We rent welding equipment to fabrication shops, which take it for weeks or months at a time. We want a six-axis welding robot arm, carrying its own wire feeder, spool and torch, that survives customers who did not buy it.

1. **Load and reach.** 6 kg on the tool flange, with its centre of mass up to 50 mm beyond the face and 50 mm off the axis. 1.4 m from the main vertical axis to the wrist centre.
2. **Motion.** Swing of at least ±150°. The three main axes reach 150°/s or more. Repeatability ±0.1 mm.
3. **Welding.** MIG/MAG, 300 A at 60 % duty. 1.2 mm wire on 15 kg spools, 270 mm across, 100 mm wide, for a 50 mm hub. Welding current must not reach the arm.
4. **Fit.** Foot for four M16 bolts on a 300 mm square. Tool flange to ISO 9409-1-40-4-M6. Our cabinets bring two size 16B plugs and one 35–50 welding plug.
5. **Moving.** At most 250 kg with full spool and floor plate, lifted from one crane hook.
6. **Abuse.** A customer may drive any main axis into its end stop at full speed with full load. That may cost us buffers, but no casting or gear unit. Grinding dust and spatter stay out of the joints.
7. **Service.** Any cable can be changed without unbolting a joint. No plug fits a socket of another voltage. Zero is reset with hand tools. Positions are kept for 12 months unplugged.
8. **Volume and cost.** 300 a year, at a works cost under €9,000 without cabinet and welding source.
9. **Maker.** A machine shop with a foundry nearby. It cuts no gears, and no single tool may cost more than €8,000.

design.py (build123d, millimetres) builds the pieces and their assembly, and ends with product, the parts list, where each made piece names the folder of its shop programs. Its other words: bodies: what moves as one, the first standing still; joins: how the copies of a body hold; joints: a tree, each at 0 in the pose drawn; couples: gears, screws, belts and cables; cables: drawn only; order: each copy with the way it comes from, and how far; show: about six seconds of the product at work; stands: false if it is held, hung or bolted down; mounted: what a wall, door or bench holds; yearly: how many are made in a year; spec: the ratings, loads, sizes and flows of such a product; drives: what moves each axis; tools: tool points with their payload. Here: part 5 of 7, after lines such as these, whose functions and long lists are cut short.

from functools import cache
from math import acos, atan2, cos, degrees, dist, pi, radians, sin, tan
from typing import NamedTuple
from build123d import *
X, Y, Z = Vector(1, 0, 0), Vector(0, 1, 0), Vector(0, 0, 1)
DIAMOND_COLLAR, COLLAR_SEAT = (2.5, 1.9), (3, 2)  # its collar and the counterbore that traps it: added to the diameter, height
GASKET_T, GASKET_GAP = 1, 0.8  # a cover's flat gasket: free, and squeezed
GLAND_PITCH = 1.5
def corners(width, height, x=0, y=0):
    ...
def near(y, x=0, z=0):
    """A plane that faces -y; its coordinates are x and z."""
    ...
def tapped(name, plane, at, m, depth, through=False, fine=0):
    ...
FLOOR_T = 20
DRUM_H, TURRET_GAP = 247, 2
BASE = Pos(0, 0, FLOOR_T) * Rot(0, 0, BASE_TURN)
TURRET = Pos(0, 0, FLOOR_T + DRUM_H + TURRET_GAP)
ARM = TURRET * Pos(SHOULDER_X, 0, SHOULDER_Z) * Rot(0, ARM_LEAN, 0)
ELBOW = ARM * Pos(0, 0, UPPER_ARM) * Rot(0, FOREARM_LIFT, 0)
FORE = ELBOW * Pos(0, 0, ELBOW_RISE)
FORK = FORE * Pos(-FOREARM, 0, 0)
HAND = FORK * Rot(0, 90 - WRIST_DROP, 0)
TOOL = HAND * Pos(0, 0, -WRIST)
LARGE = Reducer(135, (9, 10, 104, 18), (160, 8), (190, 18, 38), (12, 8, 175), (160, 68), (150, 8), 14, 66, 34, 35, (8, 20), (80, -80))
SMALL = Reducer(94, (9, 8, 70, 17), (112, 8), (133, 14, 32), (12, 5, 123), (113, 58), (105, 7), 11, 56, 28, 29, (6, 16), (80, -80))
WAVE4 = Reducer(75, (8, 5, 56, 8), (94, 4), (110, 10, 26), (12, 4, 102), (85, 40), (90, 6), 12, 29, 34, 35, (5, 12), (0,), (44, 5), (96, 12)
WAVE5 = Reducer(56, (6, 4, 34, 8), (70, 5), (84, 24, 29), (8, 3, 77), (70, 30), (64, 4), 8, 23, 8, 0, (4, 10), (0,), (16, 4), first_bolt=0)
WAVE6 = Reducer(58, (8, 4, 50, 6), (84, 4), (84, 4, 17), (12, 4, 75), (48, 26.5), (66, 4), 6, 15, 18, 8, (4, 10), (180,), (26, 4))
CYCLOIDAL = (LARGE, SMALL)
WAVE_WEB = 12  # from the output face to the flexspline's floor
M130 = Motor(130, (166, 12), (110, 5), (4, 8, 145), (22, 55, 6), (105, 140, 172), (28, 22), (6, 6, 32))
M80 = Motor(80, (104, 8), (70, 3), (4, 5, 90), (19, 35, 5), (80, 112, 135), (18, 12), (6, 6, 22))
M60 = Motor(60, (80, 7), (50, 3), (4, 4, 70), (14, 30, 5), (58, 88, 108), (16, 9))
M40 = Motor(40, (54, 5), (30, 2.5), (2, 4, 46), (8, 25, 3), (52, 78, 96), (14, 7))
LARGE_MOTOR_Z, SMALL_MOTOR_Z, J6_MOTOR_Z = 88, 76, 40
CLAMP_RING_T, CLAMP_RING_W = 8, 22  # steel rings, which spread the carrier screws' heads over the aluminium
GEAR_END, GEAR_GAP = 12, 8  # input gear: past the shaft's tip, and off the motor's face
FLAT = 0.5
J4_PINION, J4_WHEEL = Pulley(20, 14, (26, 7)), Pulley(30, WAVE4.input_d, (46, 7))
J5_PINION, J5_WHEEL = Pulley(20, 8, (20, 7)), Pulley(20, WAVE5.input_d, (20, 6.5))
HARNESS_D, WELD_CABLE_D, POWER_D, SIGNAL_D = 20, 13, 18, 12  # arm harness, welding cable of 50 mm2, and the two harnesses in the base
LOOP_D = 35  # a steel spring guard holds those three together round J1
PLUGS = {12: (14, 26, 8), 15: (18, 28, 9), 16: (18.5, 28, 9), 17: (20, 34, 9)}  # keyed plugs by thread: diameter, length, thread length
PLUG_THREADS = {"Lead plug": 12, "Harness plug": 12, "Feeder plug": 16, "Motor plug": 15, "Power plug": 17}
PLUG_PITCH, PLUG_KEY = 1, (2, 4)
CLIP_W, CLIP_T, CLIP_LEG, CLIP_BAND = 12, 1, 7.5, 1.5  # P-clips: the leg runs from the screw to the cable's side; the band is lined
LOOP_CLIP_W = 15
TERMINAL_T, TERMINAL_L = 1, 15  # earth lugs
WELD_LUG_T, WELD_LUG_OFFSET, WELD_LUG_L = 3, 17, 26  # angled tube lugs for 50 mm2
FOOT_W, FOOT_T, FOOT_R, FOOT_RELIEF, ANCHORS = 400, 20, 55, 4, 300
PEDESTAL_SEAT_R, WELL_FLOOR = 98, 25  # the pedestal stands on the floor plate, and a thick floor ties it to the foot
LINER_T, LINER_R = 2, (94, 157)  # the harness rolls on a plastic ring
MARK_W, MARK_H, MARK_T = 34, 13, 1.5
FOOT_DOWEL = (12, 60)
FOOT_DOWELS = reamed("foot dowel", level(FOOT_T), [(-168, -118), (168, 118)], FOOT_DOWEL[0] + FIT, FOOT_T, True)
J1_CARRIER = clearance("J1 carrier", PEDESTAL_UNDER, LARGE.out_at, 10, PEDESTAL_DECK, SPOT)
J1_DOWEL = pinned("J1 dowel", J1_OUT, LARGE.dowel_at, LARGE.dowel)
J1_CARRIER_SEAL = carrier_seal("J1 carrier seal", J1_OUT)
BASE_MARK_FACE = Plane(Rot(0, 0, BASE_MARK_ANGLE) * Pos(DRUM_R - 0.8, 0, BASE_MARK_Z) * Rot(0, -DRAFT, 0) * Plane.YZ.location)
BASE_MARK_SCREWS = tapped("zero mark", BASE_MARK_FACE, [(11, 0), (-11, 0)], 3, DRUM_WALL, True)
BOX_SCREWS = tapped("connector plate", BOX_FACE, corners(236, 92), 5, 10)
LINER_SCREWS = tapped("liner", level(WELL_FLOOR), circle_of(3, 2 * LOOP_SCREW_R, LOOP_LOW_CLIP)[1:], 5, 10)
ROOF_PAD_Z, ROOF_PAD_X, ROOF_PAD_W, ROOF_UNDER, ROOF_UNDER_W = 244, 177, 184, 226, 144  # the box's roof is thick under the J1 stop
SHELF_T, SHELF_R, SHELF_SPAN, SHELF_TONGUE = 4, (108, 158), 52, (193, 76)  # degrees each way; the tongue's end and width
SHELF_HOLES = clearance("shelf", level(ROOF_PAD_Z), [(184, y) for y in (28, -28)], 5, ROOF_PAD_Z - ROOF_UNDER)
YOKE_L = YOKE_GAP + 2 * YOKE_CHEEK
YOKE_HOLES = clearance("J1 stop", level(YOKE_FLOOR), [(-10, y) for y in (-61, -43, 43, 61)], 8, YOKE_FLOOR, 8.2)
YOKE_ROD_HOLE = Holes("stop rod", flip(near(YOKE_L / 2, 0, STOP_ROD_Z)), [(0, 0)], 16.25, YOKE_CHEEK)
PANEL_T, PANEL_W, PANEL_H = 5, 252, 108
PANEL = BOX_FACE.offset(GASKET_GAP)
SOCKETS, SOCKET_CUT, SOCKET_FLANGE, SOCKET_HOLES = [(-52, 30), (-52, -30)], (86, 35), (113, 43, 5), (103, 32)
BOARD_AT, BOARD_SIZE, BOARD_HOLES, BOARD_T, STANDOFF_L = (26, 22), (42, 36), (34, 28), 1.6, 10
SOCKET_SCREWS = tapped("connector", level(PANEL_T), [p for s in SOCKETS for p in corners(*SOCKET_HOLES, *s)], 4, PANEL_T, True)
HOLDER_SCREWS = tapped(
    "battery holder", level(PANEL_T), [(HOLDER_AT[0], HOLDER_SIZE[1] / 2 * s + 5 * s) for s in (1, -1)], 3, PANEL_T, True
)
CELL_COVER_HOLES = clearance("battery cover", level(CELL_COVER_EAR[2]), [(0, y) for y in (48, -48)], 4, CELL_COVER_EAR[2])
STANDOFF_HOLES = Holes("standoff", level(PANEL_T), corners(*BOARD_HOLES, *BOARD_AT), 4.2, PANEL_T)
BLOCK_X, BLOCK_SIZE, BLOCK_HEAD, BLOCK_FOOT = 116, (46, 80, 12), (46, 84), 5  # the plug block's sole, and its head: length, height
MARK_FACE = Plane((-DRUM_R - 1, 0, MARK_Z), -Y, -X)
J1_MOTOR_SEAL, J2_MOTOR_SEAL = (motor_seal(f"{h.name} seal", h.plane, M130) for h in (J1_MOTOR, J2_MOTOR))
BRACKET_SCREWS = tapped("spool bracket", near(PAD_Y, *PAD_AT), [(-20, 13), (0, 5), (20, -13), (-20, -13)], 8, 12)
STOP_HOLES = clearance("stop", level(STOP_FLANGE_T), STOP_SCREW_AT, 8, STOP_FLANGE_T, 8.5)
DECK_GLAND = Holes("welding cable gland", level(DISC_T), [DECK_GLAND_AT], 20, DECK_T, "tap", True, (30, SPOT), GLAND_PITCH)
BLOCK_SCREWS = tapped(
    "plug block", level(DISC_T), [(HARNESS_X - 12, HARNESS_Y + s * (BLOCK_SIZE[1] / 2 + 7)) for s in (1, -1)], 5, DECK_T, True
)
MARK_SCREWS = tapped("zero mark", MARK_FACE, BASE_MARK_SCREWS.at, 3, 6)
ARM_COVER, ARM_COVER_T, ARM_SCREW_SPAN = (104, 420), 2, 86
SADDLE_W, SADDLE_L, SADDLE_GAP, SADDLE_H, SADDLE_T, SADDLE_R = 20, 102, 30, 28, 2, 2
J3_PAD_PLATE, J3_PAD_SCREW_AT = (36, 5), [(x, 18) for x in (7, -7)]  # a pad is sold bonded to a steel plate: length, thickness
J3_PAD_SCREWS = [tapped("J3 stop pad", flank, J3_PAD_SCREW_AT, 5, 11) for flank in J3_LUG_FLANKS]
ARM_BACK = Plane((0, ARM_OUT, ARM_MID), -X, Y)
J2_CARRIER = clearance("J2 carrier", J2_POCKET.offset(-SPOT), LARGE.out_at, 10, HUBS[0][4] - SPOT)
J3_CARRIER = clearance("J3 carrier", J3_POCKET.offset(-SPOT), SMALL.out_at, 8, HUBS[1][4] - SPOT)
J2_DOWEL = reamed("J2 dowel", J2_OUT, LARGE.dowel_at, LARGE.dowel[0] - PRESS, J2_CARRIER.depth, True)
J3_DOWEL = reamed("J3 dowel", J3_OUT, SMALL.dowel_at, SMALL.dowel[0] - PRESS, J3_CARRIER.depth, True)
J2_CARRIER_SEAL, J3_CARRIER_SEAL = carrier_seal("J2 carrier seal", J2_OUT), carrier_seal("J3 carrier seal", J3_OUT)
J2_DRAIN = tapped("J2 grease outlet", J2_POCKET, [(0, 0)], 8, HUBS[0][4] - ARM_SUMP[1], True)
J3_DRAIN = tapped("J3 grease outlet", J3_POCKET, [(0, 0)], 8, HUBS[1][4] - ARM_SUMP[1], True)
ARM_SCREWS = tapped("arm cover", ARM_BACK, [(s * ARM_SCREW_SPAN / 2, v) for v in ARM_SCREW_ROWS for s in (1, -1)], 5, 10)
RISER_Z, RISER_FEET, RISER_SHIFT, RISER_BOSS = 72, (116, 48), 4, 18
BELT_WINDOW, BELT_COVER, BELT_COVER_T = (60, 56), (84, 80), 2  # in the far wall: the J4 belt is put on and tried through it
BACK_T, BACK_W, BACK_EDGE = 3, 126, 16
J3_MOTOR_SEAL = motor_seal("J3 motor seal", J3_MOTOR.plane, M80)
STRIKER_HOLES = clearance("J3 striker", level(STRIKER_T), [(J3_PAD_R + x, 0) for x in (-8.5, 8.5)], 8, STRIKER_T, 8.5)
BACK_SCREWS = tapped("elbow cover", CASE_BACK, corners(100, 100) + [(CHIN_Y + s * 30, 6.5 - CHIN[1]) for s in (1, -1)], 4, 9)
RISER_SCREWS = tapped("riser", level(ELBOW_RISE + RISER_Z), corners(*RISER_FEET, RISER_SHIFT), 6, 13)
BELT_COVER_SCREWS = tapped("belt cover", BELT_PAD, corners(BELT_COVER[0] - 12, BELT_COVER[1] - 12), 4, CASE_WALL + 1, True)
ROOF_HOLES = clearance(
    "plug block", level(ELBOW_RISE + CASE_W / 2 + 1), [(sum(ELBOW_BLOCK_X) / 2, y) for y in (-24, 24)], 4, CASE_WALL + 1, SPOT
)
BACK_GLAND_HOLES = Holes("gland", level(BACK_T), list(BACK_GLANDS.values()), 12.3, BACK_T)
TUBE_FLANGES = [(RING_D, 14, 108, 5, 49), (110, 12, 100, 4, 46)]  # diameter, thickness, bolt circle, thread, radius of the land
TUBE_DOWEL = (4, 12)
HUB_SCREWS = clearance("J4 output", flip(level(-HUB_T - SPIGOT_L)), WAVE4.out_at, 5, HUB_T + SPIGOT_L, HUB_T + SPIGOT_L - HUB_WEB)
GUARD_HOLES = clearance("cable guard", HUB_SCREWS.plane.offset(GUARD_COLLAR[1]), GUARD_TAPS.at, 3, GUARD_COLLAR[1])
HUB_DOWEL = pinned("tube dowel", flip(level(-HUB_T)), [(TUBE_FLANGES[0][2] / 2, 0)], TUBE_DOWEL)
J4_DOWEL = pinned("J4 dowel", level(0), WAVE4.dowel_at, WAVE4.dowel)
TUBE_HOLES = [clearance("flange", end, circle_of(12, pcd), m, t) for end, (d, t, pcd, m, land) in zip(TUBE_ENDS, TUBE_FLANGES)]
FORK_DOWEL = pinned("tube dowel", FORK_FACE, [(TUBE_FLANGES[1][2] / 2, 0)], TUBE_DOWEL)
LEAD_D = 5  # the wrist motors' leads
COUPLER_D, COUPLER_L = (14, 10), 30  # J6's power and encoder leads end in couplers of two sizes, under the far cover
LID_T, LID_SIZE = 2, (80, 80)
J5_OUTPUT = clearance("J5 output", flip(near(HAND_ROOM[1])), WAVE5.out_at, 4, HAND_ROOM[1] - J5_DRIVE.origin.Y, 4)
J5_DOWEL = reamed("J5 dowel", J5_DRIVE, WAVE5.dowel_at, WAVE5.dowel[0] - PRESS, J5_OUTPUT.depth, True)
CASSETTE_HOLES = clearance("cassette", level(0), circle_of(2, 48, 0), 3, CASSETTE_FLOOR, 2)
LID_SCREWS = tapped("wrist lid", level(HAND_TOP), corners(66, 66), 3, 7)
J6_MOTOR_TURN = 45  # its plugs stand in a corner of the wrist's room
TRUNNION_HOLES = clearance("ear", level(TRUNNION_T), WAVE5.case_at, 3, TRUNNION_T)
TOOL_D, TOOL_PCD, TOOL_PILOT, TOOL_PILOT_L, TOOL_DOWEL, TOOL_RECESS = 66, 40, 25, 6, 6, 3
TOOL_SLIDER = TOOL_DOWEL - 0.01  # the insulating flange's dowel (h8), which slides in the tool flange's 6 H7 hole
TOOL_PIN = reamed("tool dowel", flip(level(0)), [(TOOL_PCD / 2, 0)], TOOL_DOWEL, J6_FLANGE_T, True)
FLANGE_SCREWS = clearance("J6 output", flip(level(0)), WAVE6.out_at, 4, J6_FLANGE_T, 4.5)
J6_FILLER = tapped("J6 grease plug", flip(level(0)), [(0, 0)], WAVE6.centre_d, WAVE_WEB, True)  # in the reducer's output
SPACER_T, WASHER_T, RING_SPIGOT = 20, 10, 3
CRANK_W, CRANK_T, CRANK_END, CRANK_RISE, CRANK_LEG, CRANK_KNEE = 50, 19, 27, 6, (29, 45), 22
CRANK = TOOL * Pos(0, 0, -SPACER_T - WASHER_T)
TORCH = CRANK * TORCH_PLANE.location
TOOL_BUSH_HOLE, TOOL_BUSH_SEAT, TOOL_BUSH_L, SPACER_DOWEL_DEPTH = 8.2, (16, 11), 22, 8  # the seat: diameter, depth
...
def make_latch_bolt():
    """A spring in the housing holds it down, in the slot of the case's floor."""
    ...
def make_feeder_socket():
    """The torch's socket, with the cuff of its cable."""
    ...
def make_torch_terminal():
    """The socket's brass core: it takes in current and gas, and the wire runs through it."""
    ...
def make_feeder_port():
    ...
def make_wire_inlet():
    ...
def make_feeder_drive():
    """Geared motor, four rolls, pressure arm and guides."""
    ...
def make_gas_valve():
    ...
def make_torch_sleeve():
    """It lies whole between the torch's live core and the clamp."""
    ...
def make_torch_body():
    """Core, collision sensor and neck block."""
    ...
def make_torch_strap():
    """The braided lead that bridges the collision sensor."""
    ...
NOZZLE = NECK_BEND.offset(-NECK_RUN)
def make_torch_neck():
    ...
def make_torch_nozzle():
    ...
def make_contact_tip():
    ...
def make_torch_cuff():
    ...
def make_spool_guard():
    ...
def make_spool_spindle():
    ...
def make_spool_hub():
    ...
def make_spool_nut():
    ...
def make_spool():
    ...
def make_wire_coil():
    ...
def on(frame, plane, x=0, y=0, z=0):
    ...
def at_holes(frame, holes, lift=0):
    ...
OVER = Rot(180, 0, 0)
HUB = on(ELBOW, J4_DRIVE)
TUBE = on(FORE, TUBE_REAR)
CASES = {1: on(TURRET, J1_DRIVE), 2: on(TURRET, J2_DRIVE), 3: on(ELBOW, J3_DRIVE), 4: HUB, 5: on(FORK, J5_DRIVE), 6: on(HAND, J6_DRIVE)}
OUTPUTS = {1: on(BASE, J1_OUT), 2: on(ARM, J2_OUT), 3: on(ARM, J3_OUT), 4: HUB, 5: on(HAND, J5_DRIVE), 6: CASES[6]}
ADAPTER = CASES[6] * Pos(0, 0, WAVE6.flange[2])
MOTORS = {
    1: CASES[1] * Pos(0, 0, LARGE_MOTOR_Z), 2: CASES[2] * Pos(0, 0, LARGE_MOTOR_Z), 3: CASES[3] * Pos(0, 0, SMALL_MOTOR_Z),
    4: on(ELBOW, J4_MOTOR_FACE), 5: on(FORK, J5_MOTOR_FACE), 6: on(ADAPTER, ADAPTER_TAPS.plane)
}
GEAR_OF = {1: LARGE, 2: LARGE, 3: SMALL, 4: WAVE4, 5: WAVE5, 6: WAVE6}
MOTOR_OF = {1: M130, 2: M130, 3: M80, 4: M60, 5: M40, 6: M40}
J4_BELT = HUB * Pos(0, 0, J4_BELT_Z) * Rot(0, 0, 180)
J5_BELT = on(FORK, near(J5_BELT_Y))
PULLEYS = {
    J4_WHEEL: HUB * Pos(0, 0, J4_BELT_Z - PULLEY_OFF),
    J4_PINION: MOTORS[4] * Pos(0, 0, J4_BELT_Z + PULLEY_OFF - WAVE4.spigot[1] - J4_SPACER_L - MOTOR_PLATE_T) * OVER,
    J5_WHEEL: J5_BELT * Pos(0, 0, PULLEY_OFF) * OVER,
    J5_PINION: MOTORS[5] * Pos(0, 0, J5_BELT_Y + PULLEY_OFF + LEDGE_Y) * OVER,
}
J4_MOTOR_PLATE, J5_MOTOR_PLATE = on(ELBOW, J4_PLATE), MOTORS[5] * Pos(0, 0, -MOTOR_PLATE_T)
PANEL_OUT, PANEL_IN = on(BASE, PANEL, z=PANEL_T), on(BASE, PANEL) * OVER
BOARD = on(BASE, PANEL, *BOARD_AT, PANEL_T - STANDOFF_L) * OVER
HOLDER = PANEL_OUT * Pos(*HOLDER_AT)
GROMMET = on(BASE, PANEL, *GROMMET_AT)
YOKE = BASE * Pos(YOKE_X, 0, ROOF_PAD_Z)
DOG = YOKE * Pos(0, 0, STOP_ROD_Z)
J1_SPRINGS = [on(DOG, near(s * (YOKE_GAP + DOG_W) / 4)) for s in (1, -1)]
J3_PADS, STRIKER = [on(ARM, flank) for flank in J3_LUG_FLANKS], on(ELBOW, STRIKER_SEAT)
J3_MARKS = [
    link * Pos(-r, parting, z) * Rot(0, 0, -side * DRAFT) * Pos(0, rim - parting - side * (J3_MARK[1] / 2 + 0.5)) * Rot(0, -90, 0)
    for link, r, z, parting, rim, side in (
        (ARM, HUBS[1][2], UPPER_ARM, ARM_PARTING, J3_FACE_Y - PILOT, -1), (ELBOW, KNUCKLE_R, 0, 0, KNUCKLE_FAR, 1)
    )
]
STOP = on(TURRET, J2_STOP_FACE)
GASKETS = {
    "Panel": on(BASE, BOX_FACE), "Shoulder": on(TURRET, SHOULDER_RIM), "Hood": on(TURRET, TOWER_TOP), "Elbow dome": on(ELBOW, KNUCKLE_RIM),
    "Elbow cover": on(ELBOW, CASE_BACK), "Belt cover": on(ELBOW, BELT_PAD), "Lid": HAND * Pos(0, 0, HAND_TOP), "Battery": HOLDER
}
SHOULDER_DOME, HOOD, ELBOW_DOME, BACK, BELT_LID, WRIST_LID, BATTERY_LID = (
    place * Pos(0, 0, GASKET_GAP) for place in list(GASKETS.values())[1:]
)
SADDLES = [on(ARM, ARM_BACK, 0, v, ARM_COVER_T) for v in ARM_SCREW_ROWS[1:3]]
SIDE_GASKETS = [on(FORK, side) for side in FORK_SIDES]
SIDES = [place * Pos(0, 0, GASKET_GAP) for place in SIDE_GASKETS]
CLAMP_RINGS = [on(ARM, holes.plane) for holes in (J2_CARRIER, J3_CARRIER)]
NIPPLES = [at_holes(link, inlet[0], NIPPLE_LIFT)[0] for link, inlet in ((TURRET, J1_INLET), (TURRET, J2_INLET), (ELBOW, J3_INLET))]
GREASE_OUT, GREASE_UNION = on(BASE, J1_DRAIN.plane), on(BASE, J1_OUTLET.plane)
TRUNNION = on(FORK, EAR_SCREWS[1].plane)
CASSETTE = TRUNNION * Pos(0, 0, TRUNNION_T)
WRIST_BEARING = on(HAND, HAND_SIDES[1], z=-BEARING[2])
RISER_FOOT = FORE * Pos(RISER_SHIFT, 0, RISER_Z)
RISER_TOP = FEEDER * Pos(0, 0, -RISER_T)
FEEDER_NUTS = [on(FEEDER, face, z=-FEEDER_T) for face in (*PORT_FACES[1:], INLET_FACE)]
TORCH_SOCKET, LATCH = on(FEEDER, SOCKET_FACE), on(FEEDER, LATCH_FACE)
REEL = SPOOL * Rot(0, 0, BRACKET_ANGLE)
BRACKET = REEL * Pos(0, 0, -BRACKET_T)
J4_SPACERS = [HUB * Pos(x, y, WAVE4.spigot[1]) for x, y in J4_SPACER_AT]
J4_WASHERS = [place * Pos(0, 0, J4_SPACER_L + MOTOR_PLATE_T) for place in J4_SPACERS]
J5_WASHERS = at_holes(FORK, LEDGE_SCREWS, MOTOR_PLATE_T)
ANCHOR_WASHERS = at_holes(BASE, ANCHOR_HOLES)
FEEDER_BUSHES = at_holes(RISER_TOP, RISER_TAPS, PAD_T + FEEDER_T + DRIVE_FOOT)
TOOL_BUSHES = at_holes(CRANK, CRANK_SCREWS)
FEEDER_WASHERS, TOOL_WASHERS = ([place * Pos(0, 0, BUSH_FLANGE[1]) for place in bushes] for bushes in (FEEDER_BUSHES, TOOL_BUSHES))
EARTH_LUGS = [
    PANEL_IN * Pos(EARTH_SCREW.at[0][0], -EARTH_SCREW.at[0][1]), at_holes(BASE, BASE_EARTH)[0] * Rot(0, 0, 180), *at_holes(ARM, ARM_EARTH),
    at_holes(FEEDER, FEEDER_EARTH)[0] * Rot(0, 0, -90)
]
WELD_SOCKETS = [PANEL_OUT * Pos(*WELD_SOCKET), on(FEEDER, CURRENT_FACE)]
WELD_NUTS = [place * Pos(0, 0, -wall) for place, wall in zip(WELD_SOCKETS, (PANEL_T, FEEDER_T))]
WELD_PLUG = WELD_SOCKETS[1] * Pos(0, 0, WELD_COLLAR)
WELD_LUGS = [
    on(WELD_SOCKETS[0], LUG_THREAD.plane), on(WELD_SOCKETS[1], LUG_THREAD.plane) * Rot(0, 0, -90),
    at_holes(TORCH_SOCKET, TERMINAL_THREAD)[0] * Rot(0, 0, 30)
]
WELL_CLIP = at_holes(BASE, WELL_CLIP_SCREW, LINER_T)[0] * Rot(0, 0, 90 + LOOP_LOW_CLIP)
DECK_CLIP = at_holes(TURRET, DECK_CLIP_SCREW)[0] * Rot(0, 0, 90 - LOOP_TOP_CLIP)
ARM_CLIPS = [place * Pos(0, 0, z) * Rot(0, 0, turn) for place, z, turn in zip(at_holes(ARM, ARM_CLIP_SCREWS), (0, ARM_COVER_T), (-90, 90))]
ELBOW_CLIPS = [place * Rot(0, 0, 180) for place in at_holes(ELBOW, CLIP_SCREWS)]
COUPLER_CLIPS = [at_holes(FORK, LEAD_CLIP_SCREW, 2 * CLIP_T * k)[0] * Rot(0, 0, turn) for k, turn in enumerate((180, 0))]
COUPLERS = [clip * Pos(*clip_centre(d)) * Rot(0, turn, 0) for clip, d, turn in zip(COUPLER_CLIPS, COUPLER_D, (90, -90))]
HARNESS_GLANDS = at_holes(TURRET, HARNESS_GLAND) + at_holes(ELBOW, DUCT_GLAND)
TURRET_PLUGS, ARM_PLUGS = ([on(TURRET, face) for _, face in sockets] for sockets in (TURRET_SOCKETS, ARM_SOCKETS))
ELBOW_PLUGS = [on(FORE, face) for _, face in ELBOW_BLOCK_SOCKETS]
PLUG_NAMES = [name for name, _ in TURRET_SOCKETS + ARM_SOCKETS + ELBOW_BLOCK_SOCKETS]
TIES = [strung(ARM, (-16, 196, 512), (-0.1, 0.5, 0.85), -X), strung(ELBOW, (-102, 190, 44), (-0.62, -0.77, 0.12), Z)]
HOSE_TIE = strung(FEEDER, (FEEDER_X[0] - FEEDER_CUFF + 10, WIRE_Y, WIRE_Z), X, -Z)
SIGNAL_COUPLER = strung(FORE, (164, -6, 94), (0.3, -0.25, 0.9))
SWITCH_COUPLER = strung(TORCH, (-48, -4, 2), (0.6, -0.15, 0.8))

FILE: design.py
# name: link and groove of each copy
FACE_SEALS = {
    "Carrier O ring": [(BASE, J1_CARRIER_SEAL), (ARM, J2_CARRIER_SEAL), (ARM, J3_CARRIER_SEAL)],
    "Large motor O ring": [(TURRET, J1_MOTOR_SEAL), (TURRET, J2_MOTOR_SEAL)],
    "J3 motor O ring": [(ELBOW, J3_MOTOR_SEAL)],
}


def lifted(places, z):
    return [place * Pos(0, 0, z) for place in places]


def case_screws(j):
    g = GEAR_OF[j]
    return [CASES[j] * (Pos(x, y, g.flange[2]) if g is WAVE5 else Pos(x, y, g.flange[1]) * OVER) for x, y in g.case_at]


def motor_screws(j):
    return [MOTORS[j] * Pos(x, y, MOTOR_OF[j].flange[1]) for x, y in MOTOR_OF[j].at]


def shaft_screw(j, wall):
    return [MOTORS[j] * Pos(0, 0, -MOTOR_OF[j].shaft[1] - wall) * OVER]


def set_screw(p):
    return at_holes(PULLEYS[p], p.set_screw, p.bore / 2 - FLAT + 5 - p.hub[0] / 2)


CAP, BUTTON, GRUB = "ISO4762", "ISO7380", "ISO4026"
# Cap screws are of grade 12.9; they and the set screws go in with threadlocker, the grease plugs with thread sealant.
# name: standard, thread, length, body, places
SCREWS = {
    "Anchor bolt": (CAP, 16, 40, "base", lifted(ANCHOR_WASHERS, WASHERS[16][2])),
    "Panel screw": (CAP, 5, 14, "base", at_holes(BASE, BOX_SCREWS, GASKET_GAP + PANEL_T)),
    "Connector screw": (CAP, 4, 10, "base", [PANEL_OUT * Pos(x, y, SOCKET_FLANGE[2]) for x, y in SOCKET_SCREWS.at]),
    "Holder screw": (CAP, 3, 6, "base", [PANEL_OUT * Pos(x, y, 2) for x, y in HOLDER_SCREWS.at]),
    "Battery cover screw": (CAP, 4, 8, "base", at_holes(BATTERY_LID, CELL_COVER_HOLES)),
    "Earth screw": (BUTTON, 5, 6, "base", lifted(EARTH_LUGS[:2], TERMINAL_T)),
    "Base lug screw": (CAP, 8, 12, "base", lifted(WELD_LUGS[:1], WELD_LUG_T)),
    "Well clip screw": (CAP, 6, 14, "base", lifted([WELL_CLIP], 2 * CLIP_T)),
    "Liner screw": (BUTTON, 5, 10, "base", at_holes(BASE, LINER_SCREWS, LINER_T)),
    "Shelf screw": (BUTTON, 5, 25, "base", at_holes(BASE, SHELF_HOLES)),
    "Yoke screw": (CAP, 8, 20, "base", at_holes(YOKE, YOKE_HOLES)),
    "Stop rod": (CAP, 16, YOKE_L, "base", at_holes(YOKE, YOKE_ROD_HOLE)),
    "Base mark screw": (BUTTON, 3, 6, "base", at_holes(BASE, BASE_MARK_SCREWS, MARK_T)),
    "Board screw": (BUTTON, 3, 6, "base", [BOARD * Pos(x, y, BOARD_T) for x, y in corners(*BOARD_HOLES)]),
    "J1 carrier screw": (CAP, 10, 35, "base", at_holes(BASE, J1_CARRIER)),
    "J1 outlet plug": (GRUB, 8, 10, "base", at_holes(GREASE_UNION, UNION_THREAD)),
    "J1 case screw": (CAP, 8, 35, "turret", case_screws(1)),
    "J2 case screw": (CAP, 8, 35, "turret", case_screws(2)),
    "J1 motor screw": (CAP, 8, 20, "turret", motor_screws(1)),
    "J2 motor screw": (CAP, 8, 20, "turret", motor_screws(2)),
    "J1 gear screw": (CAP, 6, 25, "J1 rotor", shaft_screw(1, GEAR_END)),
    "J2 gear screw": (CAP, 6, 25, "J2 rotor", shaft_screw(2, GEAR_END)),
    "J2 stop screw": (CAP, 8, 20, "turret", at_holes(STOP, STOP_HOLES)),
    "Turret block screw": (CAP, 5, 16, "turret", at_holes(TURRET, BLOCK_SCREWS, BLOCK_FOOT)),
    "Deck clip screw": (CAP, 6, 14, "turret", lifted([DECK_CLIP], 2 * CLIP_T)),
    "Shoulder dome screw": (CAP, 5, 16, "turret", at_holes(SHOULDER_DOME, DOME_HOLES)),
    "Hood screw": (CAP, 5, 16, "turret", at_holes(HOOD, HOOD_HOLES)),
    "Zero mark screw": (BUTTON, 3, 6, "turret", at_holes(TURRET, MARK_SCREWS, MARK_T)),
    "Spool bracket screw": (CAP, 8, 16, "turret", at_holes(TURRET, BRACKET_SCREWS, BRACKET_T)),
    "Spindle screw": (CAP, 8, 16, "turret", [BRACKET * Pos(x, y, 0) * OVER for x, y in SPINDLE_AT]),
    "J2 carrier screw": (CAP, 10, 45, "upper arm", at_holes(ARM, J2_CARRIER, CLAMP_RING_T)),
    "J3 carrier screw": (CAP, 8, 40, "upper arm", at_holes(ARM, J3_CARRIER, CLAMP_RING_T)),
    "J2 outlet plug": (GRUB, 8, 10, "upper arm", at_holes(ARM, J2_DRAIN)),
    "J3 outlet plug": (GRUB, 8, 10, "upper arm", at_holes(ARM, J3_DRAIN)),
    "Arm cover screw": (BUTTON, 5, 10, "upper arm", [p for k, p in enumerate(at_holes(ARM, ARM_SCREWS, ARM_COVER_T)) if not 2 <= k < 6]),
    "Saddle screw": (BUTTON, 5, 12, "upper arm", at_holes(ARM, ARM_SCREWS, ARM_COVER_T + SADDLE_T)[2:6]),
    "Lower clip screw": (BUTTON, 5, 10, "upper arm", lifted(ARM_CLIPS[:1], 2 * CLIP_T)),
    "Upper clip screw": (BUTTON, 5, 12, "upper arm", lifted(ARM_CLIPS[1:], 2 * CLIP_T)),
    "Arm earth screw": (BUTTON, 5, 6, "upper arm", lifted(EARTH_LUGS[2:3], TERMINAL_T)),
    "J3 pad screw": (CAP, 5, 14, "upper arm", [p for holes in J3_PAD_SCREWS for p in at_holes(ARM, holes, J3_PAD_PLATE[1])]),
    "Striker screw": (CAP, 8, 30, "elbow", at_holes(STRIKER, STRIKER_HOLES)),
    "J3 case screw": (CAP, 5, 30, "elbow", case_screws(3)),
    "J3 motor screw": (CAP, 5, 16, "elbow", motor_screws(3)),
    "J3 gear screw": (CAP, 5, 20, "J3 rotor", shaft_screw(3, GEAR_END)),
    "Elbow dome screw": (CAP, 4, 16, "elbow", at_holes(ELBOW_DOME, CAP_SCREW_HOLES)),
    "J4 case screw": (CAP, 4, 25, "elbow", case_screws(4)),
    "J4 motor screw": (CAP, 4, 12, "elbow", motor_screws(4)),
    "J4 plate screw": (CAP, 4, 12, "elbow", lifted(J4_WASHERS, WASHERS[4][2])),
    "J4 pinion set screw": (GRUB, 4, 5, "J4 rotor", set_screw(J4_PINION)),
    "J4 wheel set screw": (GRUB, 4, 5, "J4 input", set_screw(J4_WHEEL)),
    "Elbow cover screw": (BUTTON, 4, 10, "elbow", at_holes(ELBOW, BACK_SCREWS, GASKET_GAP + BACK_T)),
    "Belt cover screw": (BUTTON, 4, 10, "elbow", at_holes(ELBOW, BELT_COVER_SCREWS, GASKET_GAP + BELT_COVER_T)),
    "Elbow block screw": (BUTTON, 4, 12, "elbow", at_holes(ELBOW, ROOF_HOLES)),
    "Clip screw": (BUTTON, 5, 10, "elbow", lifted(ELBOW_CLIPS, 2 * CLIP_T)),
    "Riser screw": (CAP, 6, 16, "elbow", at_holes(ELBOW, RISER_SCREWS, RISER_T)),
    "Feeder screw": (CAP, 6, 30, "elbow", lifted(FEEDER_WASHERS, WASHERS[6][2])),
    "Feeder lug screw": (CAP, 8, 12, "elbow", lifted(WELD_LUGS[1:], WELD_LUG_T)),
    "Feeder earth screw": (BUTTON, 5, 6, "elbow", lifted(EARTH_LUGS[3:], TERMINAL_T)),
    "Hub screw": (CAP, 5, 20, "forearm", at_holes(HUB, HUB_SCREWS)),
    "Guard screw": (BUTTON, 3, 8, "forearm", at_holes(HUB, GUARD_HOLES)),
    "Tube rear screw": (CAP, 5, 25, "forearm", [p * Pos(0, 0, -TUBE_FLANGES[0][1]) * OVER for p in at_holes(TUBE, TUBE_HOLES[0])]),
    "Tube front screw": (CAP, 4, 20, "forearm", [p * Pos(0, 0, -TUBE_FLANGES[1][1]) * OVER for p in at_holes(TUBE, TUBE_HOLES[1])]),
    "J5 case screw": (CAP, 3, 10, "forearm", case_screws(5)),
    "Trunnion screw": (CAP, 3, 10, "forearm", at_holes(TRUNNION, TRUNNION_HOLES)),
    "J5 motor screw": (CAP, 4, 10, "forearm", motor_screws(5)),
    "J5 plate screw": (CAP, 4, 12, "forearm", lifted(J5_WASHERS, WASHERS[4][2])),
    "J5 pinion set screw": (GRUB, 4, 5, "J5 rotor", set_screw(J5_PINION)),
    "J5 wheel set screw": (GRUB, 4, 5, "J5 input", set_screw(J5_WHEEL)),
    "Side cover screw": (BUTTON, 4, 10, "forearm", [p for side in SIDES for p in at_holes(side, COVER_HOLES)]),
    "Lead clip screw": (BUTTON, 4, 10, "forearm", lifted(COUPLER_CLIPS[1:], 2 * CLIP_T)),
    "Cassette screw": (BUTTON, 3, 6, "forearm", at_holes(CASSETTE, CASSETTE_HOLES)),
    "J5 output screw": (CAP, 4, 10, "wrist", at_holes(HAND, J5_OUTPUT)),
    "J6 case screw": (CAP, 4, 35, "wrist", case_screws(6)),
    "J6 motor screw": (CAP, 4, 12, "wrist", motor_screws(6)),
    "J6 wave screw": (CAP, 3, 10, "J6 rotor", shaft_screw(6, J6_MOTOR_Z - M40.shaft[1] - WAVE_WEB - 0.1)),
    "Wrist lid screw": (BUTTON, 3, 8, "wrist", at_holes(HAND, LID_SCREWS, GASKET_GAP + LID_T)),
    "Flange screw": (CAP, 4, 10, "flange", at_holes(TOOL, FLANGE_SCREWS)),
    "J6 grease plug": (GRUB, 8, 8, "flange", at_holes(OUTPUTS[6], J6_FILLER)),
    "Tool screw": (CAP, 6, 50, "flange", lifted(TOOL_WASHERS, WASHERS[6][2])),
    "Cradle screw": (CAP, 5, 30, "flange", at_holes(CRANK, CRANK_LEG_HOLES)),
    "Clamp screw": (CAP, 5, 30, "flange", at_holes(TORCH, CAP_HOLES)),
    "Clocking screw": (GRUB, 5, 8, "flange", at_holes(TORCH, CAP_GRUB, CAP_GRUB.head[1] - CRANK_W / 2 + CLOCKING_TIP + 8)),
}


def pin_pair(name, size, body, link, holes, shank, lift=0):
    """A round dowel and a diamond pin, whose lands stand square to the line between them: it takes up the error of their distance."""
    (x0, y0), (x1, y1) = holes.at
    dowel, diamond = at_holes(link, holes, lift - shank)
    return {
        f"{name} dowel": (*size, body, [dowel]),
        f"{name} diamond pin": (*size, body, [diamond * Rot(0, 0, degrees(atan2(y1 - y0, x1 - x0)))]),
    }


# The length of each pair's pins under the joint's face. The diamond pin's collar lies on the floor plate, and is sunk in the links
SHANKS = {"Foot": FLOOR_T - 2, "J1": LARGE.dowel[1] / 2, "J2": LARGE.dowel[1] / 2, "J3": SMALL.dowel[1] / 2}

# name: diameter, length, body, places
DOWELS = {
    **pin_pair("Foot", FOOT_DOWEL, "base", BASE, FOOT_DOWELS, SHANKS["Foot"], -FOOT_T),
    **pin_pair("J1", LARGE.dowel, "base", BASE, J1_DOWEL, SHANKS["J1"]),
    **pin_pair("J2", LARGE.dowel, "upper arm", ARM, J2_DOWEL, SHANKS["J2"]),
    **pin_pair("J3", SMALL.dowel, "upper arm", ARM, J3_DOWEL, SHANKS["J3"]),
    "J4 dowel": (*WAVE4.dowel, "forearm", at_holes(HUB, J4_DOWEL, -WAVE4.dowel[1] / 2)),
    "J5 dowel": (*WAVE5.dowel, "wrist", at_holes(HAND, J5_DOWEL, -WAVE5.dowel[1] / 2)),
    "J6 dowel": (*WAVE6.dowel, "flange", [OUTPUTS[6] * Pos(x, y, -WAVE6.dowel[1] / 2) for x, y in WAVE6.dowel_at]),
    "Torch dowel": (*TORCH_DOWEL, "flange", at_holes(CRANK, CRANK_LEG_DOWELS, TORCH_DOWEL_TIP - CRANK_LEG[1])),
    "Hub dowel": (*TUBE_DOWEL, "forearm", at_holes(HUB, HUB_DOWEL, -HUB_DOWEL.depth)),
    "Fork dowel": (*TUBE_DOWEL, "forearm", at_holes(FORK, FORK_DOWEL, -FORK_DOWEL.depth)),
    "Tool dowel": (TOOL_SLIDER, 16, "flange", at_holes(TOOL, TOOL_PIN, SPACER_DOWEL_DEPTH - 16)),
    "Bracket dowel": (TOOL_DOWEL, 28, "flange", at_holes(CRANK, CRANK_PIN, WASHER_T + SPACER_DOWEL_DEPTH - 29)),
}


def screws(name):
    standard, m, length, _, places = SCREWS[name]
    return [place * make_screw(standard, m, length) for place in places]


def dowels(name):
    d, length, _, places = DOWELS[name]
    return [place * make_dowel(d, length) for place in places]


def diamond_pin(pair):
    d, length, _, (place,) = DOWELS[f"{pair} diamond pin"]
    return place * make_diamond_pin(d, length, SHANKS[pair] - (0 if pair == "Foot" else COLLAR_SEAT[1]))


def face_seals(name):
    return [on(link, g.plane, z=-g.depth / 2) * make_face_seal(g.bore, g.cord) for link, g in FACE_SEALS[name]]


def output_bearings(*joints):
    return [CASES[j] * Pos(0, 0, z) * make_output_bearing(GEAR_OF[j]) for j in joints for z in bearing_heights(GEAR_OF[j])]


def oil_seals(*joints):
    return [CASES[j] * Pos(0, 0, GEAR_OF[j].nose[1]) * make_oil_seal(GEAR_OF[j].out_d, GEAR_OF[j].seal) for j in joints]


def input_seals(j):
    g = GEAR_OF[j]
    places = [CASES[j] * Pos(0, 0, g.spigot[1]) * OVER, *([OUTPUTS[j] * Pos(0, 0, J4_SEAL_Z)] if g is WAVE4 else [])]
    return [place * make_oil_seal(g.input_d, g.input_seal) for place in places]


def round_plugs(name):
    places = zip(PLUG_NAMES, TURRET_PLUGS + ARM_PLUGS + ELBOW_PLUGS)
    return [place * make_round_plug(PLUG_THREADS[name]) for kind, place in places if kind == name]


if __name__ == "__main__":
    assembly = Compound(
        children=[
            BASE * make_floor_plate(),  # Floor plate-1
            BASE * make_base(),  # Base-1
            BASE * Pos(0, 0, WELL_FLOOR) * make_well_liner(),  # Well liner-1
            BASE * Pos(0, 0, ROOF_UNDER - SHELF_T) * make_harness_shelf(),  # Harness shelf-1
            BASE * Pos(0, 0, DRUM_H) * make_rim_seal(),  # Rim seal-1
            GREASE_OUT * make_grease_elbow(),  # Grease elbow-1
            GREASE_UNION * make_grease_union(),  # Grease union-1
            *[place * make_grease_nipple() for place in NIPPLES],  # Grease nipple
            TURRET * make_turret(),  # Turret-1
            SHOULDER_DOME * make_shoulder_dome(),  # Shoulder dome-1
            HOOD * make_motor_hood(),  # Motor hood-1
            HOOD * make_hood_strip(),  # Hood strip-1
            *[place * make_zero_mark() for place in (on(TURRET, MARK_FACE), on(BASE, BASE_MARK_FACE))],  # Zero mark
            *[place * make_j3_mark() for place in J3_MARKS],  # J3 mark
            ARM * make_upper_arm(),  # Upper arm-1
            on(ARM, ARM_BACK) * make_arm_cover(),  # Arm cover-1
            *[place * make_cable_saddle() for place in SADDLES],  # Cable saddle
            *[place * make_saddle_insert() for place in SADDLES],  # Saddle insert
            CLAMP_RINGS[0] * make_j2_clamp_ring(),  # J2 clamp ring-1
            CLAMP_RINGS[1] * make_j3_clamp_ring(),  # J3 clamp ring-1
            ELBOW * make_elbow_housing(),  # Elbow housing-1
            ELBOW_DOME * make_elbow_dome(),  # Elbow dome-1
            BACK * make_elbow_cover(),  # Elbow cover-1
            BELT_LID * make_belt_cover(),  # Belt cover-1
            HUB * make_forearm_hub(),  # Forearm hub-1
            HUB * make_cable_guard(),  # Cable guard-1
            TUBE * make_forearm_tube(),  # Forearm tube-1
            FORK * make_wrist_fork(),  # Wrist fork-1
            *[place * make_side_cover() for place in SIDES],  # Side cover
            TRUNNION * make_trunnion(),  # Trunnion-1
            CASSETTE * make_lead_cassette(),  # Lead cassette-1
            CASSETTE * make_lead_drum(),  # Lead drum-1
            HAND * make_wrist_body(),  # Wrist body-1
            WRIST_LID * make_wrist_lid(),  # Wrist lid-1
            HAND * make_lead_bush(),  # Lead bush-1
            ADAPTER * make_j6_adapter(),  # J6 adapter-1
            TOOL * make_tool_flange(),  # Tool flange-1
            GASKETS["Panel"] * make_panel_gasket(),  # Panel gasket-1
            GASKETS["Shoulder"] * make_shoulder_gasket(),  # Shoulder gasket-1
            GASKETS["Hood"] * make_hood_gasket(),  # Hood gasket-1
            GASKETS["Elbow dome"] * make_elbow_dome_gasket(),  # Elbow dome gasket-1
            GASKETS["Elbow cover"] * make_elbow_cover_gasket(),  # Elbow cover gasket-1
            GASKETS["Belt cover"] * make_belt_cover_gasket(),  # Belt cover gasket-1
            GASKETS["Lid"] * make_lid_gasket(),  # Lid gasket-1
            *[place * make_side_gasket() for place in SIDE_GASKETS],  # Side gasket
            STOP * make_stop_sleeve(),  # Stop sleeve-1
            STOP * make_buffer(),  # Stop buffer-1
            YOKE * make_stop_yoke(),  # Stop yoke-1
            DOG * make_stop_dog(),  # Stop dog-1
            *[place * make_j1_stop_pad() for place in J1_SPRINGS],  # J1 stop pad
            STRIKER * make_j3_striker(),  # J3 striker-1
            *[place * make_j3_stop_pad() for place in J3_PADS],  # J3 stop pad
            *[place * make_j3_pad_plate() for place in J3_PADS],  # J3 pad plate
            *[MOTORS[j] * make_stator(M130) for j in (1, 2)],  # Large motor stator
            *[MOTORS[j] * make_rotor(M130) for j in (1, 2)],  # Large motor rotor
            *[MOTORS[j] * make_brake(M130) for j in (1, 2)],  # Large motor brake
            *[MOTORS[j] * make_encoder(M130) for j in (1, 2)],  # Large motor encoder
            *[MOTORS[j] * make_key(M130) for j in (1, 2)],  # Large key
            MOTORS[3] * make_stator(M80),  # J3 motor stator-1
            MOTORS[3] * make_rotor(M80),  # J3 motor rotor-1
            MOTORS[3] * make_brake(M80),  # J3 motor brake-1
            MOTORS[3] * make_encoder(M80),  # J3 motor encoder-1
            MOTORS[3] * make_key(M80),  # J3 key-1
            MOTORS[4] * make_stator(M60),  # J4 motor stator-1
            MOTORS[4] * make_rotor(M60),  # J4 motor rotor-1
            MOTORS[4] * make_brake(M60),  # J4 motor brake-1
            MOTORS[4] * make_encoder(M60),  # J4 motor encoder-1
            *[MOTORS[j] * make_stator(M40) for j in (5, 6)],  # Wrist motor stator
            *[MOTORS[j] * make_rotor(M40) for j in (5, 6)],  # Wrist motor rotor
            *[MOTORS[j] * make_brake(M40) for j in (5, 6)],  # Wrist motor brake
            *[MOTORS[j] * make_encoder(M40) for j in (5, 6)],  # Wrist motor encoder
            *[CASES[j] * make_reducer_case(LARGE) for j in (1, 2)],  # Large reducer case
            *[OUTPUTS[j] * make_reducer_output(LARGE) for j in (1, 2)],  # Large reducer output
            *[MOTORS[j] * make_input_gear(LARGE, M130) for j in (1, 2)],  # Large reducer input
            *output_bearings(1, 2),  # Large main bearing
            *oil_seals(1, 2),  # Large oil seal
            *[CASES[j] * make_o_ring(LARGE) for j in (1, 2)],  # Large O ring
            CASES[3] * make_reducer_case(SMALL),  # J3 reducer case-1
            OUTPUTS[3] * make_reducer_output(SMALL),  # J3 reducer output-1
            MOTORS[3] * make_input_gear(SMALL, M80),  # J3 reducer input-1
            *output_bearings(3),  # J3 main bearing
            *oil_seals(3),  # J3 oil seal
            CASES[3] * make_o_ring(SMALL),  # J3 O ring-1
            *face_seals("Carrier O ring"),  # Carrier O ring
            *face_seals("Large motor O ring"),  # Large motor O ring
            *face_seals("J3 motor O ring"),  # J3 motor O ring
            CASES[4] * make_reducer_case(WAVE4),  # J4 reducer case-1
            OUTPUTS[4] * make_reducer_output(WAVE4),  # J4 reducer output-1
            CASES[4] * make_j4_wave_generator(),  # J4 reducer input-1
            *output_bearings(4),  # J4 main bearing
            *oil_seals(4),  # J4 oil seal
            *input_seals(4),  # J4 input seal
            CASES[5] * make_reducer_case(WAVE5),  # J5 reducer case-1
            OUTPUTS[5] * make_reducer_output(WAVE5),  # J5 reducer output-1
            CASES[5] * make_j5_wave_generator(),  # J5 reducer input-1
            *output_bearings(5),  # J5 main bearing
            *oil_seals(5),  # J5 oil seal
            *input_seals(5),  # J5 input seal
            CASES[6] * make_reducer_case(WAVE6),  # J6 reducer case-1
            OUTPUTS[6] * make_reducer_output(WAVE6),  # J6 reducer output-1
            CASES[6] * Rot(0, 0, J6_MOTOR_TURN) * make_j6_wave_generator(),  # J6 reducer input-1
            *output_bearings(6),  # J6 main bearing
            *oil_seals(6),  # J6 oil seal
            *input_seals(6),  # J6 input seal
            WRIST_BEARING * make_bearing_inner(),  # Wrist bearing inner-1
            WRIST_BEARING * make_bearing_outer(),  # Wrist bearing outer-1
            J4_MOTOR_PLATE * make_j4_motor_plate(),  # J4 motor plate-1
            *[place * make_hex_spacer() for place in J4_SPACERS],  # Hex spacer
            PULLEYS[J4_PINION] * make_j4_motor_pulley(),  # J4 motor pulley-1
            PULLEYS[J4_WHEEL] * make_j4_reducer_pulley(),  # J4 reducer pulley-1
            J4_BELT * make_j4_belt(),  # J4 belt-1
            J5_MOTOR_PLATE * make_j5_motor_plate(),  # J5 motor plate-1
            PULLEYS[J5_PINION] * make_j5_motor_pulley(),  # J5 motor pulley-1
            PULLEYS[J5_WHEEL] * make_j5_reducer_pulley(),  # J5 reducer pulley-1
            J5_BELT * make_j5_belt(),  # J5 belt-1
            on(BASE, PANEL) * make_connector_plate(),  # Connector plate-1
            *[PANEL_OUT * Pos(*p) * Rot(0, 0, turn) * make_heavy_connector() for p, turn in zip(SOCKETS, (0, 180))],  # Heavy connector
            *[place * make_welding_socket() for place in WELD_SOCKETS],  # Welding socket
            *[place * make_welding_contact() for place in WELD_SOCKETS],  # Welding contact
            *[place * make_welding_socket_nut() for place in WELD_NUTS],  # Welding socket nut
            *[place * make_welding_lug() for place in WELD_LUGS],  # Welding lug
            WELD_LUGS[0] * make_lug_boot(),  # Lug boot-1
            WELD_PLUG * make_welding_plug(),  # Welding plug-1
            *[PANEL_OUT * Pos(*p) * OVER * make_standoff() for p in STANDOFF_HOLES.at],  # Standoff
            *[place * make_earth_lug() for place in EARTH_LUGS],  # Earth lug
            BOARD * make_battery_board(),  # Battery board-1
            HOLDER * make_battery_holder(),  # Battery holder-1
            *[on(HOLDER, near(0, x, CELL_Z)) * make_cell() for x, _ in CELL_AT],  # Backup cell
            GROMMET * make_grommet(),  # Grommet-1
            GASKETS["Battery"] * make_battery_gasket(),  # Battery gasket-1
            BATTERY_LID * make_battery_cover(),  # Battery cover-1
            TURRET * make_turret_plug_block(),  # Turret plug block-1
            FORE * make_elbow_plug_block(),  # Elbow plug block-1
            *round_plugs("Lead plug"),  # Lead plug
            *round_plugs("Power plug"),  # Power plug
            *round_plugs("Motor plug"),  # Motor plug
            *round_plugs("Harness plug"),  # Harness plug
            *round_plugs("Feeder plug"),  # Feeder plug
            *[place * make_gland_half(1) for place in HARNESS_GLANDS],  # Harness gland
            *[place * make_gland_half(-1) for place in HARNESS_GLANDS],  # Harness gland half
            *[place * make_gland(20) for place in at_holes(TURRET, DECK_GLAND)],  # Welding cable gland
            *[place * make_gland(12) for place in at_holes(BACK, BACK_GLAND_HOLES)],  # Service gland
            *[BACK * Pos(*p) * make_gland_nut() for p in BACK_GLAND_HOLES.at],  # Gland nut
            *[place * make_cable_clip(WELD_CABLE_D) for place in (*ARM_CLIPS, *ELBOW_CLIPS)],  # Cable clip
            *[place * make_cable_clip(LOOP_D, 6, LOOP_CLIP_W) for place in (WELL_CLIP, DECK_CLIP)],  # Loop clip
            COUPLER_CLIPS[0] * make_cable_clip(COUPLER_D[0], 4),  # Coupler clip-1
            COUPLER_CLIPS[1] * make_cable_clip(COUPLER_D[1], 4),  # Lead clip-1
            COUPLERS[0] * make_ribbon_coupler(COUPLER_D[0]),  # J6 power coupler-1
            COUPLERS[1] * make_ribbon_coupler(COUPLER_D[1]),  # J6 signal coupler-1
            *[place * make_cable_tie() for place in TIES],  # Cable tie
            HOSE_TIE * make_hose_tie(),  # Hose tie-1
            SIGNAL_COUPLER * make_lead_coupler(6, 18, 40),  # Signal coupler-1
            SWITCH_COUPLER * make_lead_coupler(LEAD_D, 12, 32),  # Switch coupler-1
            TOOL * Pos(0, 0, -SPACER_T) * make_torch_spacer(),  # Torch spacer-1
            CRANK * make_torch_disc(),  # Torch disc-1
            CRANK * make_torch_bracket(),  # Torch bracket-1
            *[place * make_insulating_bush(TOOL_BUSH_L) for place in TOOL_BUSHES],  # Tool bush
            TORCH * make_torch_cradle(),  # Torch cradle-1
            TORCH * make_torch_cap(),  # Torch cap-1
            TORCH * make_torch_body(),  # Torch body-1
            TORCH * make_torch_sleeve(),  # Torch sleeve-1
            TORCH * make_torch_strap(),  # Torch strap-1
            TORCH * make_torch_cuff(),  # Torch cuff-1
            TORCH * make_torch_neck(),  # Torch neck-1
            on(TORCH, NOZZLE) * make_torch_nozzle(),  # Torch nozzle-1
            on(TORCH, NOZZLE) * make_contact_tip(),  # Contact tip-1
            RISER_FOOT * make_riser_foot(),  # Riser foot-1
            FORE * Pos(0, 0, RISER_Z + RISER_T) * make_riser_post(),  # Riser post-1
            RISER_TOP * make_riser_top(),  # Riser top-1
            FEEDER * Pos(0, 0, FEEDER_T) * make_feeder_pad(),  # Feeder pad-1
            *[place * make_insulating_bush(DRIVE_FOOT + PAD_T - 1) for place in FEEDER_BUSHES],  # Feeder bush
            FEEDER * make_feeder_case(),  # Feeder case-1
            FEEDER * make_feeder_door(),  # Feeder door-1
            on(FEEDER, HINGE_AXIS) * make_hinge_pin(),  # Hinge pin-1
            LATCH * make_feeder_latch(),  # Feeder latch-1
            LATCH * make_latch_bolt(),  # Latch bolt-1
            FEEDER * make_feeder_drive(),  # Feeder drive-1
            FEEDER * make_gas_valve(),  # Gas valve-1
            TORCH_SOCKET * make_feeder_socket(),  # Feeder torch socket-1
            TORCH_SOCKET * make_torch_terminal(),  # Torch terminal-1
            TORCH_SOCKET * Pos(0, 0, -FEEDER_T) * make_gland_nut(SOCKET_STUB),  # Torch socket nut-1
            *[on(FEEDER, face) * make_feeder_port() for face in PORT_FACES],  # Feeder port
            *[place * make_gland_nut() for place in FEEDER_NUTS],  # Feeder nut
            on(FEEDER, INLET_FACE) * make_wire_inlet(),  # Wire inlet-1
            BRACKET * make_spool_bracket(),  # Spool bracket-1
            *[place * make_gland(16) for place in at_holes(BRACKET, CONDUIT_GLAND)],  # Conduit gland
            REEL * make_spool_guard(),  # Spool guard-1
            REEL * make_spool_spindle(),  # Spool spindle-1
            REEL * make_spool_hub(),  # Spool hub-1
            REEL * make_spool(),  # Spool-1
            REEL * make_wire_coil(),  # Wire coil-1
            REEL * make_spool_nut(),  # Spool nut-1
            *[place * make_washer(16) for place in ANCHOR_WASHERS],  # Anchor washer

            *[place * make_washer(4) for place in J4_WASHERS],  # J4 plate washer
            *[place * make_washer(4) for place in J5_WASHERS],  # J5 plate washer
            *[place * make_washer(6) for place in FEEDER_WASHERS],  # Feeder washer
            *[place * make_washer(6) for place in TOOL_WASHERS],  # Tool washer
            *screws("Anchor bolt"),  # Anchor bolt
            *screws("Panel screw"),  # Panel screw
            *screws("Connector screw"),  # Connector screw
            *screws("Holder screw"),  # Holder screw
            *screws("Battery cover screw"),  # Battery cover screw
            *screws("Earth screw"),  # Earth screw
            *screws("Base lug screw"),  # Base lug screw
            *screws("Well clip screw"),  # Well clip screw
            *screws("Liner screw"),  # Liner screw
            *screws("Shelf screw"),  # Shelf screw
            *screws("Yoke screw"),  # Yoke screw
            *screws("Stop rod"),  # Stop rod
            *screws("Base mark screw"),  # Base mark screw
            *screws("Board screw"),  # Board screw
            *screws("J1 carrier screw"),  # J1 carrier screw
            *screws("J1 outlet plug"),  # J1 outlet plug
            *screws("J1 case screw"),  # J1 case screw
            *screws("J2 case screw"),  # J2 case screw
            *screws("J1 motor screw"),  # J1 motor screw
            *screws("J2 motor screw"),  # J2 motor screw
            *screws("J1 gear screw"),  # J1 gear screw
            *screws("J2 gear screw"),  # J2 gear screw
            *screws("J2 stop screw"),  # J2 stop screw
            *screws("Turret block screw"),  # Turret block screw
            *screws("Deck clip screw"),  # Deck clip screw
            *screws("Shoulder dome screw"),  # Shoulder dome screw
            *screws("Hood screw"),  # Hood screw
            *screws("Zero mark screw"),  # Zero mark screw
            *screws("Spool bracket screw"),  # Spool bracket screw
            *screws("Spindle screw"),  # Spindle screw
            *screws("J2 carrier screw"),  # J2 carrier screw
            *screws("J3 carrier screw"),  # J3 carrier screw
            *screws("J2 outlet plug"),  # J2 outlet plug
            *screws("J3 outlet plug"),  # J3 outlet plug
            *screws("Arm cover screw"),  # Arm cover screw
            *screws("Saddle screw"),  # Saddle screw
            *screws("Lower clip screw"),  # Lower clip screw
            *screws("Upper clip screw"),  # Upper clip screw
            *screws("Arm earth screw"),  # Arm earth screw
            *screws("J3 pad screw"),  # J3 pad screw
            *screws("Striker screw"),  # Striker screw
            *screws("J3 case screw"),  # J3 case screw
            *screws("J3 motor screw"),  # J3 motor screw
            *screws("J3 gear screw"),  # J3 gear screw
            *screws("Elbow dome screw"),  # Elbow dome screw
            *screws("J4 case screw"),  # J4 case screw
            *screws("J4 motor screw"),  # J4 motor screw
            *screws("J4 plate screw"),  # J4 plate screw
            *screws("J4 pinion set screw"),  # J4 pinion set screw
            *screws("J4 wheel set screw"),  # J4 wheel set screw
            *screws("Elbow cover screw"),  # Elbow cover screw
            *screws("Belt cover screw"),  # Belt cover screw
            *screws("Elbow block screw"),  # Elbow block screw
            *screws("Clip screw"),  # Clip screw
            *screws("Riser screw"),  # Riser screw
            *screws("Feeder screw"),  # Feeder screw
            *screws("Feeder lug screw"),  # Feeder lug screw
            *screws("Feeder earth screw"),  # Feeder earth screw
            *screws("Hub screw"),  # Hub screw
            *screws("Guard screw"),  # Guard screw
            *screws("Tube rear screw"),  # Tube rear screw
            *screws("Tube front screw"),  # Tube front screw
            *screws("J5 case screw"),  # J5 case screw
            *screws("Trunnion screw"),  # Trunnion screw
            *screws("J5 motor screw"),  # J5 motor screw
            *screws("J5 plate screw"),  # J5 plate screw
            *screws("J5 pinion set screw"),  # J5 pinion set screw
            *screws("J5 wheel set screw"),  # J5 wheel set screw
            *screws("Side cover screw"),  # Side cover screw
            *screws("Lead clip screw"),  # Lead clip screw
            *screws("Cassette screw"),  # Cassette screw
            *screws("J5 output screw"),  # J5 output screw
            *screws("J6 case screw"),  # J6 case screw
            *screws("J6 motor screw"),  # J6 motor screw
            *screws("J6 wave screw"),  # J6 wave screw
            *screws("Wrist lid screw"),  # Wrist lid screw
            *screws("Flange screw"),  # Flange screw
            *screws("J6 grease plug"),  # J6 grease plug
            *screws("Tool screw"),  # Tool screw
            *screws("Cradle screw"),  # Cradle screw
            *screws("Clamp screw"),  # Clamp screw
            *screws("Clocking screw"),  # Clocking screw
            *dowels("Foot dowel"),  # Foot dowel
            *dowels("J1 dowel"),  # J1 dowel
            *dowels("J2 dowel"),  # J2 dowel
            *dowels("J3 dowel"),  # J3 dowel
            diamond_pin("Foot"),  # Foot diamond pin-1
            diamond_pin("J1"),  # J1 diamond pin-1
            diamond_pin("J2"),  # J2 diamond pin-1
            diamond_pin("J3"),  # J3 diamond pin-1
            *dowels("J4 dowel"),  # J4 dowel
            *dowels("J5 dowel"),  # J5 dowel
            *dowels("J6 dowel"),  # J6 dowel
            *dowels("Torch dowel"),  # Torch dowel
            *dowels("Hub dowel"),  # Hub dowel
            *dowels("Fork dowel"),  # Fork dowel
            *dowels("Tool dowel"),  # Tool dowel
            *dowels("Bracket dowel"),  # Bracket dowel
        ]
    )


# ================================================================ product
def xyz(v):
    return [round(c, 4) for c in v]


def point(frame, *p):
    return xyz((frame * Pos(*p)).position)


def way(frame, v=Z):
    return xyz((frame * Pos(v)).position - frame.position)


def threads(*patterns):
    return [
        {
            "male": False, "d": h.d, "pitch": h.pitch, "from": xyz(h.plane.from_local_coords((x, y, 0))),
            "to": xyz(h.plane.from_local_coords((x, y, -h.depth)))
        }
        for h in patterns
        for x, y in h.at
    ]


def thread(male, d, pitch, z0, z1):
    return [{"male": male, "d": d, "pitch": pitch, "from": [0, 0, z0], "to": [0, 0, z1]}]


def gland_thread(m):
    return thread(True, m, GLAND_PITCH, 0, -GLAND_SIZES[m][2])


def made(name, material, finish):
    return {name: {"folder": name.lower().replace(" ", "_"), "material": material, "finish": finish}}


def bought(name, unit, material, finish, grams, **more):
    return {name: {"bought": unit, "material": material, "finish": finish, "grams": grams, **more}}


GREEN, BLACK, BARE, DARK = "#a9e070 paint", "black paint", "aluminium", "blackened steel"
# Upper arm, elbow housing, forearm tube, wrist fork and wrist body are A356-T6, heat-treated at the foundry before any cut
A356, ALU, SHEET_ALU = "aluminium A356", "aluminium 6061-T6", "aluminium 5052-H32"
IRON, S235, C45 = "ductile iron", "mild steel S235", "steel C45"


def servo(name, m, rating, grams):
    fittings = "shaft seal, 24 V holding brake and 17-bit multi-turn absolute encoder"
    unit = f"AC servo motor {m.size} flange, {rating}, 3000 rpm rated and 6000 at most, 220 V, with {fittings}"
    return {
        **bought(f"{name} motor stator", unit, "steel", BLACK, grams[0]),
        **bought(f"{name} motor rotor", unit, "steel", "steel", grams[1], threads=threads(shaft_end_thread(m))),
        **bought(f"{name} motor brake", unit, "steel", "dark grey paint", grams[2]),
        **bought(f"{name} motor encoder", unit, "aluminium", "#b02820 plastic", grams[3]),
    }


def reducer(name, g, unit, grams, finish="steel"):
    return {
        **bought(
            f"{name} reducer case", unit, "steel", finish, grams[0], **({"threads": threads(J4_SPACER_THREADS)} if g is WAVE4 else {})
        ),
        **bought(f"{name} reducer output", unit, "steel", "steel", grams[1], threads=threads(output_threads(g), *[J6_FILLER] * (g is WAVE6))),
        **bought(f"{name} reducer input", unit, "steel", DARK, grams[2]),
        **bought(f"{name} main bearing", unit, "steel", "chrome", grams[3]),
        **bought(
            f"{name} oil seal", f"radial shaft seal {g.out_d} x {g.seal[0]} x {g.seal[1]} NBR", "rubber NBR", "black rubber",
            round(g.out_d * g.seal[1] / 35)
        ),
        **bought(f"{name} {'O ring' if g in CYCLOIDAL else 'input seal'}", unit, "rubber NBR", "black rubber", 2),
    }


STUB = thread(True, STUB_D, GLAND_PITCH, 0, -STUB_L)
LOCK_NUT, LOCK_NUT_THREAD = ("lock nut M12 x 1.5", "brass", "nickel", 3), thread(False, 12, GLAND_PITCH, 0, -GLAND_NUT_T)
TORCH_UNIT = "robot MIG torch 350 A, air-cooled, with insulated clamp sleeve and collision switch"
HOLDER_UNIT, SPOOL_UNIT = "spool holder, 50 mm hub with friction brake", "welding wire 1.2 mm, 15 kg on a 270 mm spool"
BEARING_UNIT, WELD_UNIT = "ball bearing 6807-2RS, 35 x 47 x 7", "insulated welding panel socket 35-50, 400 A"
CASE_UNIT, DOOR_UNIT = "case of a robot wire feeder, with its hinge pin", "door of a robot wire feeder, with its sprung slide latch"
SOCKET_UNIT = "central torch socket with brass core and hose cuff, 400 A"
PAD_UNIT = "polyurethane buffer pad 36 x 20 x 24, 95 Shore A, bonded to a steel plate"
GLAND_UNIT = "split cable gland M32 x 1.5, for cables with their plugs on"


def socket_threads(sockets):
    sized = [(PLUG_THREADS[name], face) for name, face in sockets]
    return threads(*[tapped("socket", face, [(0, 0)], m, PLUGS[m][2], fine=PLUG_PITCH) for m, face in sized])


def round_plug(name, rating, grams):
    m = PLUG_THREADS[name]
    unit = f"keyed round plug M{m} with coupling screw, {rating}"
    return bought(name, unit, "PA6-GF30 V0", "black plastic", grams, threads=thread(True, m, PLUG_PITCH, 0, 0.5 - PLUGS[m][2]))


def locating_pin(pair, grams):
    d, length, *_ = DOWELS[f"{pair} diamond pin"]
    unit = f"diamond locating pin {d} x {length}, hardened and ground, with collar and press-fit shank"
    return bought(f"{pair} diamond pin", unit, "steel", "steel", grams)


PIECES = {
    **made("Floor plate", S235, "#3b3d38 paint"),
    **made("Base", IRON, GREEN),
    **made("Turret", IRON, GREEN),
    **made("Shoulder dome", A356, GREEN),
    **made("Motor hood", A356, GREEN),
    **made("Zero mark", "stainless steel 304", "stainless steel"),
    **made("Upper arm", A356, GREEN),
    **made("Arm cover", SHEET_ALU, GREEN),
    **made("Cable saddle", "steel DC01", "zinc steel"),
    **made("Elbow housing", A356, GREEN),
    **made("Elbow dome", A356, GREEN),
    **made("Elbow cover", SHEET_ALU, GREEN),
    **made("Forearm hub", ALU, GREEN),
    **made("Cable guard", "acetal (POM)", "white plastic"),
    **made("Forearm tube", A356, GREEN),
    **made("Wrist fork", A356, GREEN),
    **made("Side cover", A356, GREEN),
    **made("Trunnion", C45, DARK),
    **made("Wrist body", A356, GREEN),
    **made("Wrist lid", SHEET_ALU, GREEN),
    **made("J6 adapter", ALU, GREEN),
    **made("Tool flange", C45, GREEN),
    **made("Stop sleeve", C45, DARK),
    **made("J4 motor plate", S235, "zinc steel"),
    **made("J5 motor plate", S235, "zinc steel"),
    **made("J4 motor pulley", ALU, BARE),
    **made("J4 reducer pulley", ALU, BARE),
    **made("J5 motor pulley", ALU, BARE),
    **made("J5 reducer pulley", ALU, BARE),
    **made("Connector plate", S235, BLACK),
    **made("Battery board", "FR4", "green"),
    **made("Torch spacer", "phenolic laminate", "#26262c plastic"),
    **made("Torch disc", ALU, BARE),
    **made("Torch bracket", ALU, BARE),
    **made("Torch cradle", ALU, BARE),
    **made("Torch cap", ALU, BARE),
    **made("Riser foot", S235, "zinc steel"),
    **made("Riser post", S235, "zinc steel"),
    **made("Riser top", S235, "zinc steel"),
    **made("Feeder pad", "acetal (POM)", "black plastic"),
    **made("Spool bracket", S235, BLACK),
    **made("Well liner", "acetal (POM)", "white plastic"),
    **made("Belt cover", SHEET_ALU, GREEN),
    **made("J2 clamp ring", C45, DARK),
    **made("J3 clamp ring", C45, DARK),
    **made("Stop yoke", C45, DARK),
    **made("Stop dog", C45, DARK),
    **made("J3 striker", C45, DARK),
    **made("Harness shelf", S235, "zinc steel"),
    **made("Battery cover", "PC-ABS V0", "black plastic"),
    **made("Lead cassette", "acetal (POM)", "white plastic"),
    **made("Lead drum", "acetal (POM)", "white plastic"),
    **{piece: entry for name in (*GASKETS, "Side") for piece, entry in made(f"{name} gasket", "rubber NBR", "black rubber").items()},
    **servo("Large", M130, "2 kW, 6.4 N m", (5000, 2200, 1300, 300)),
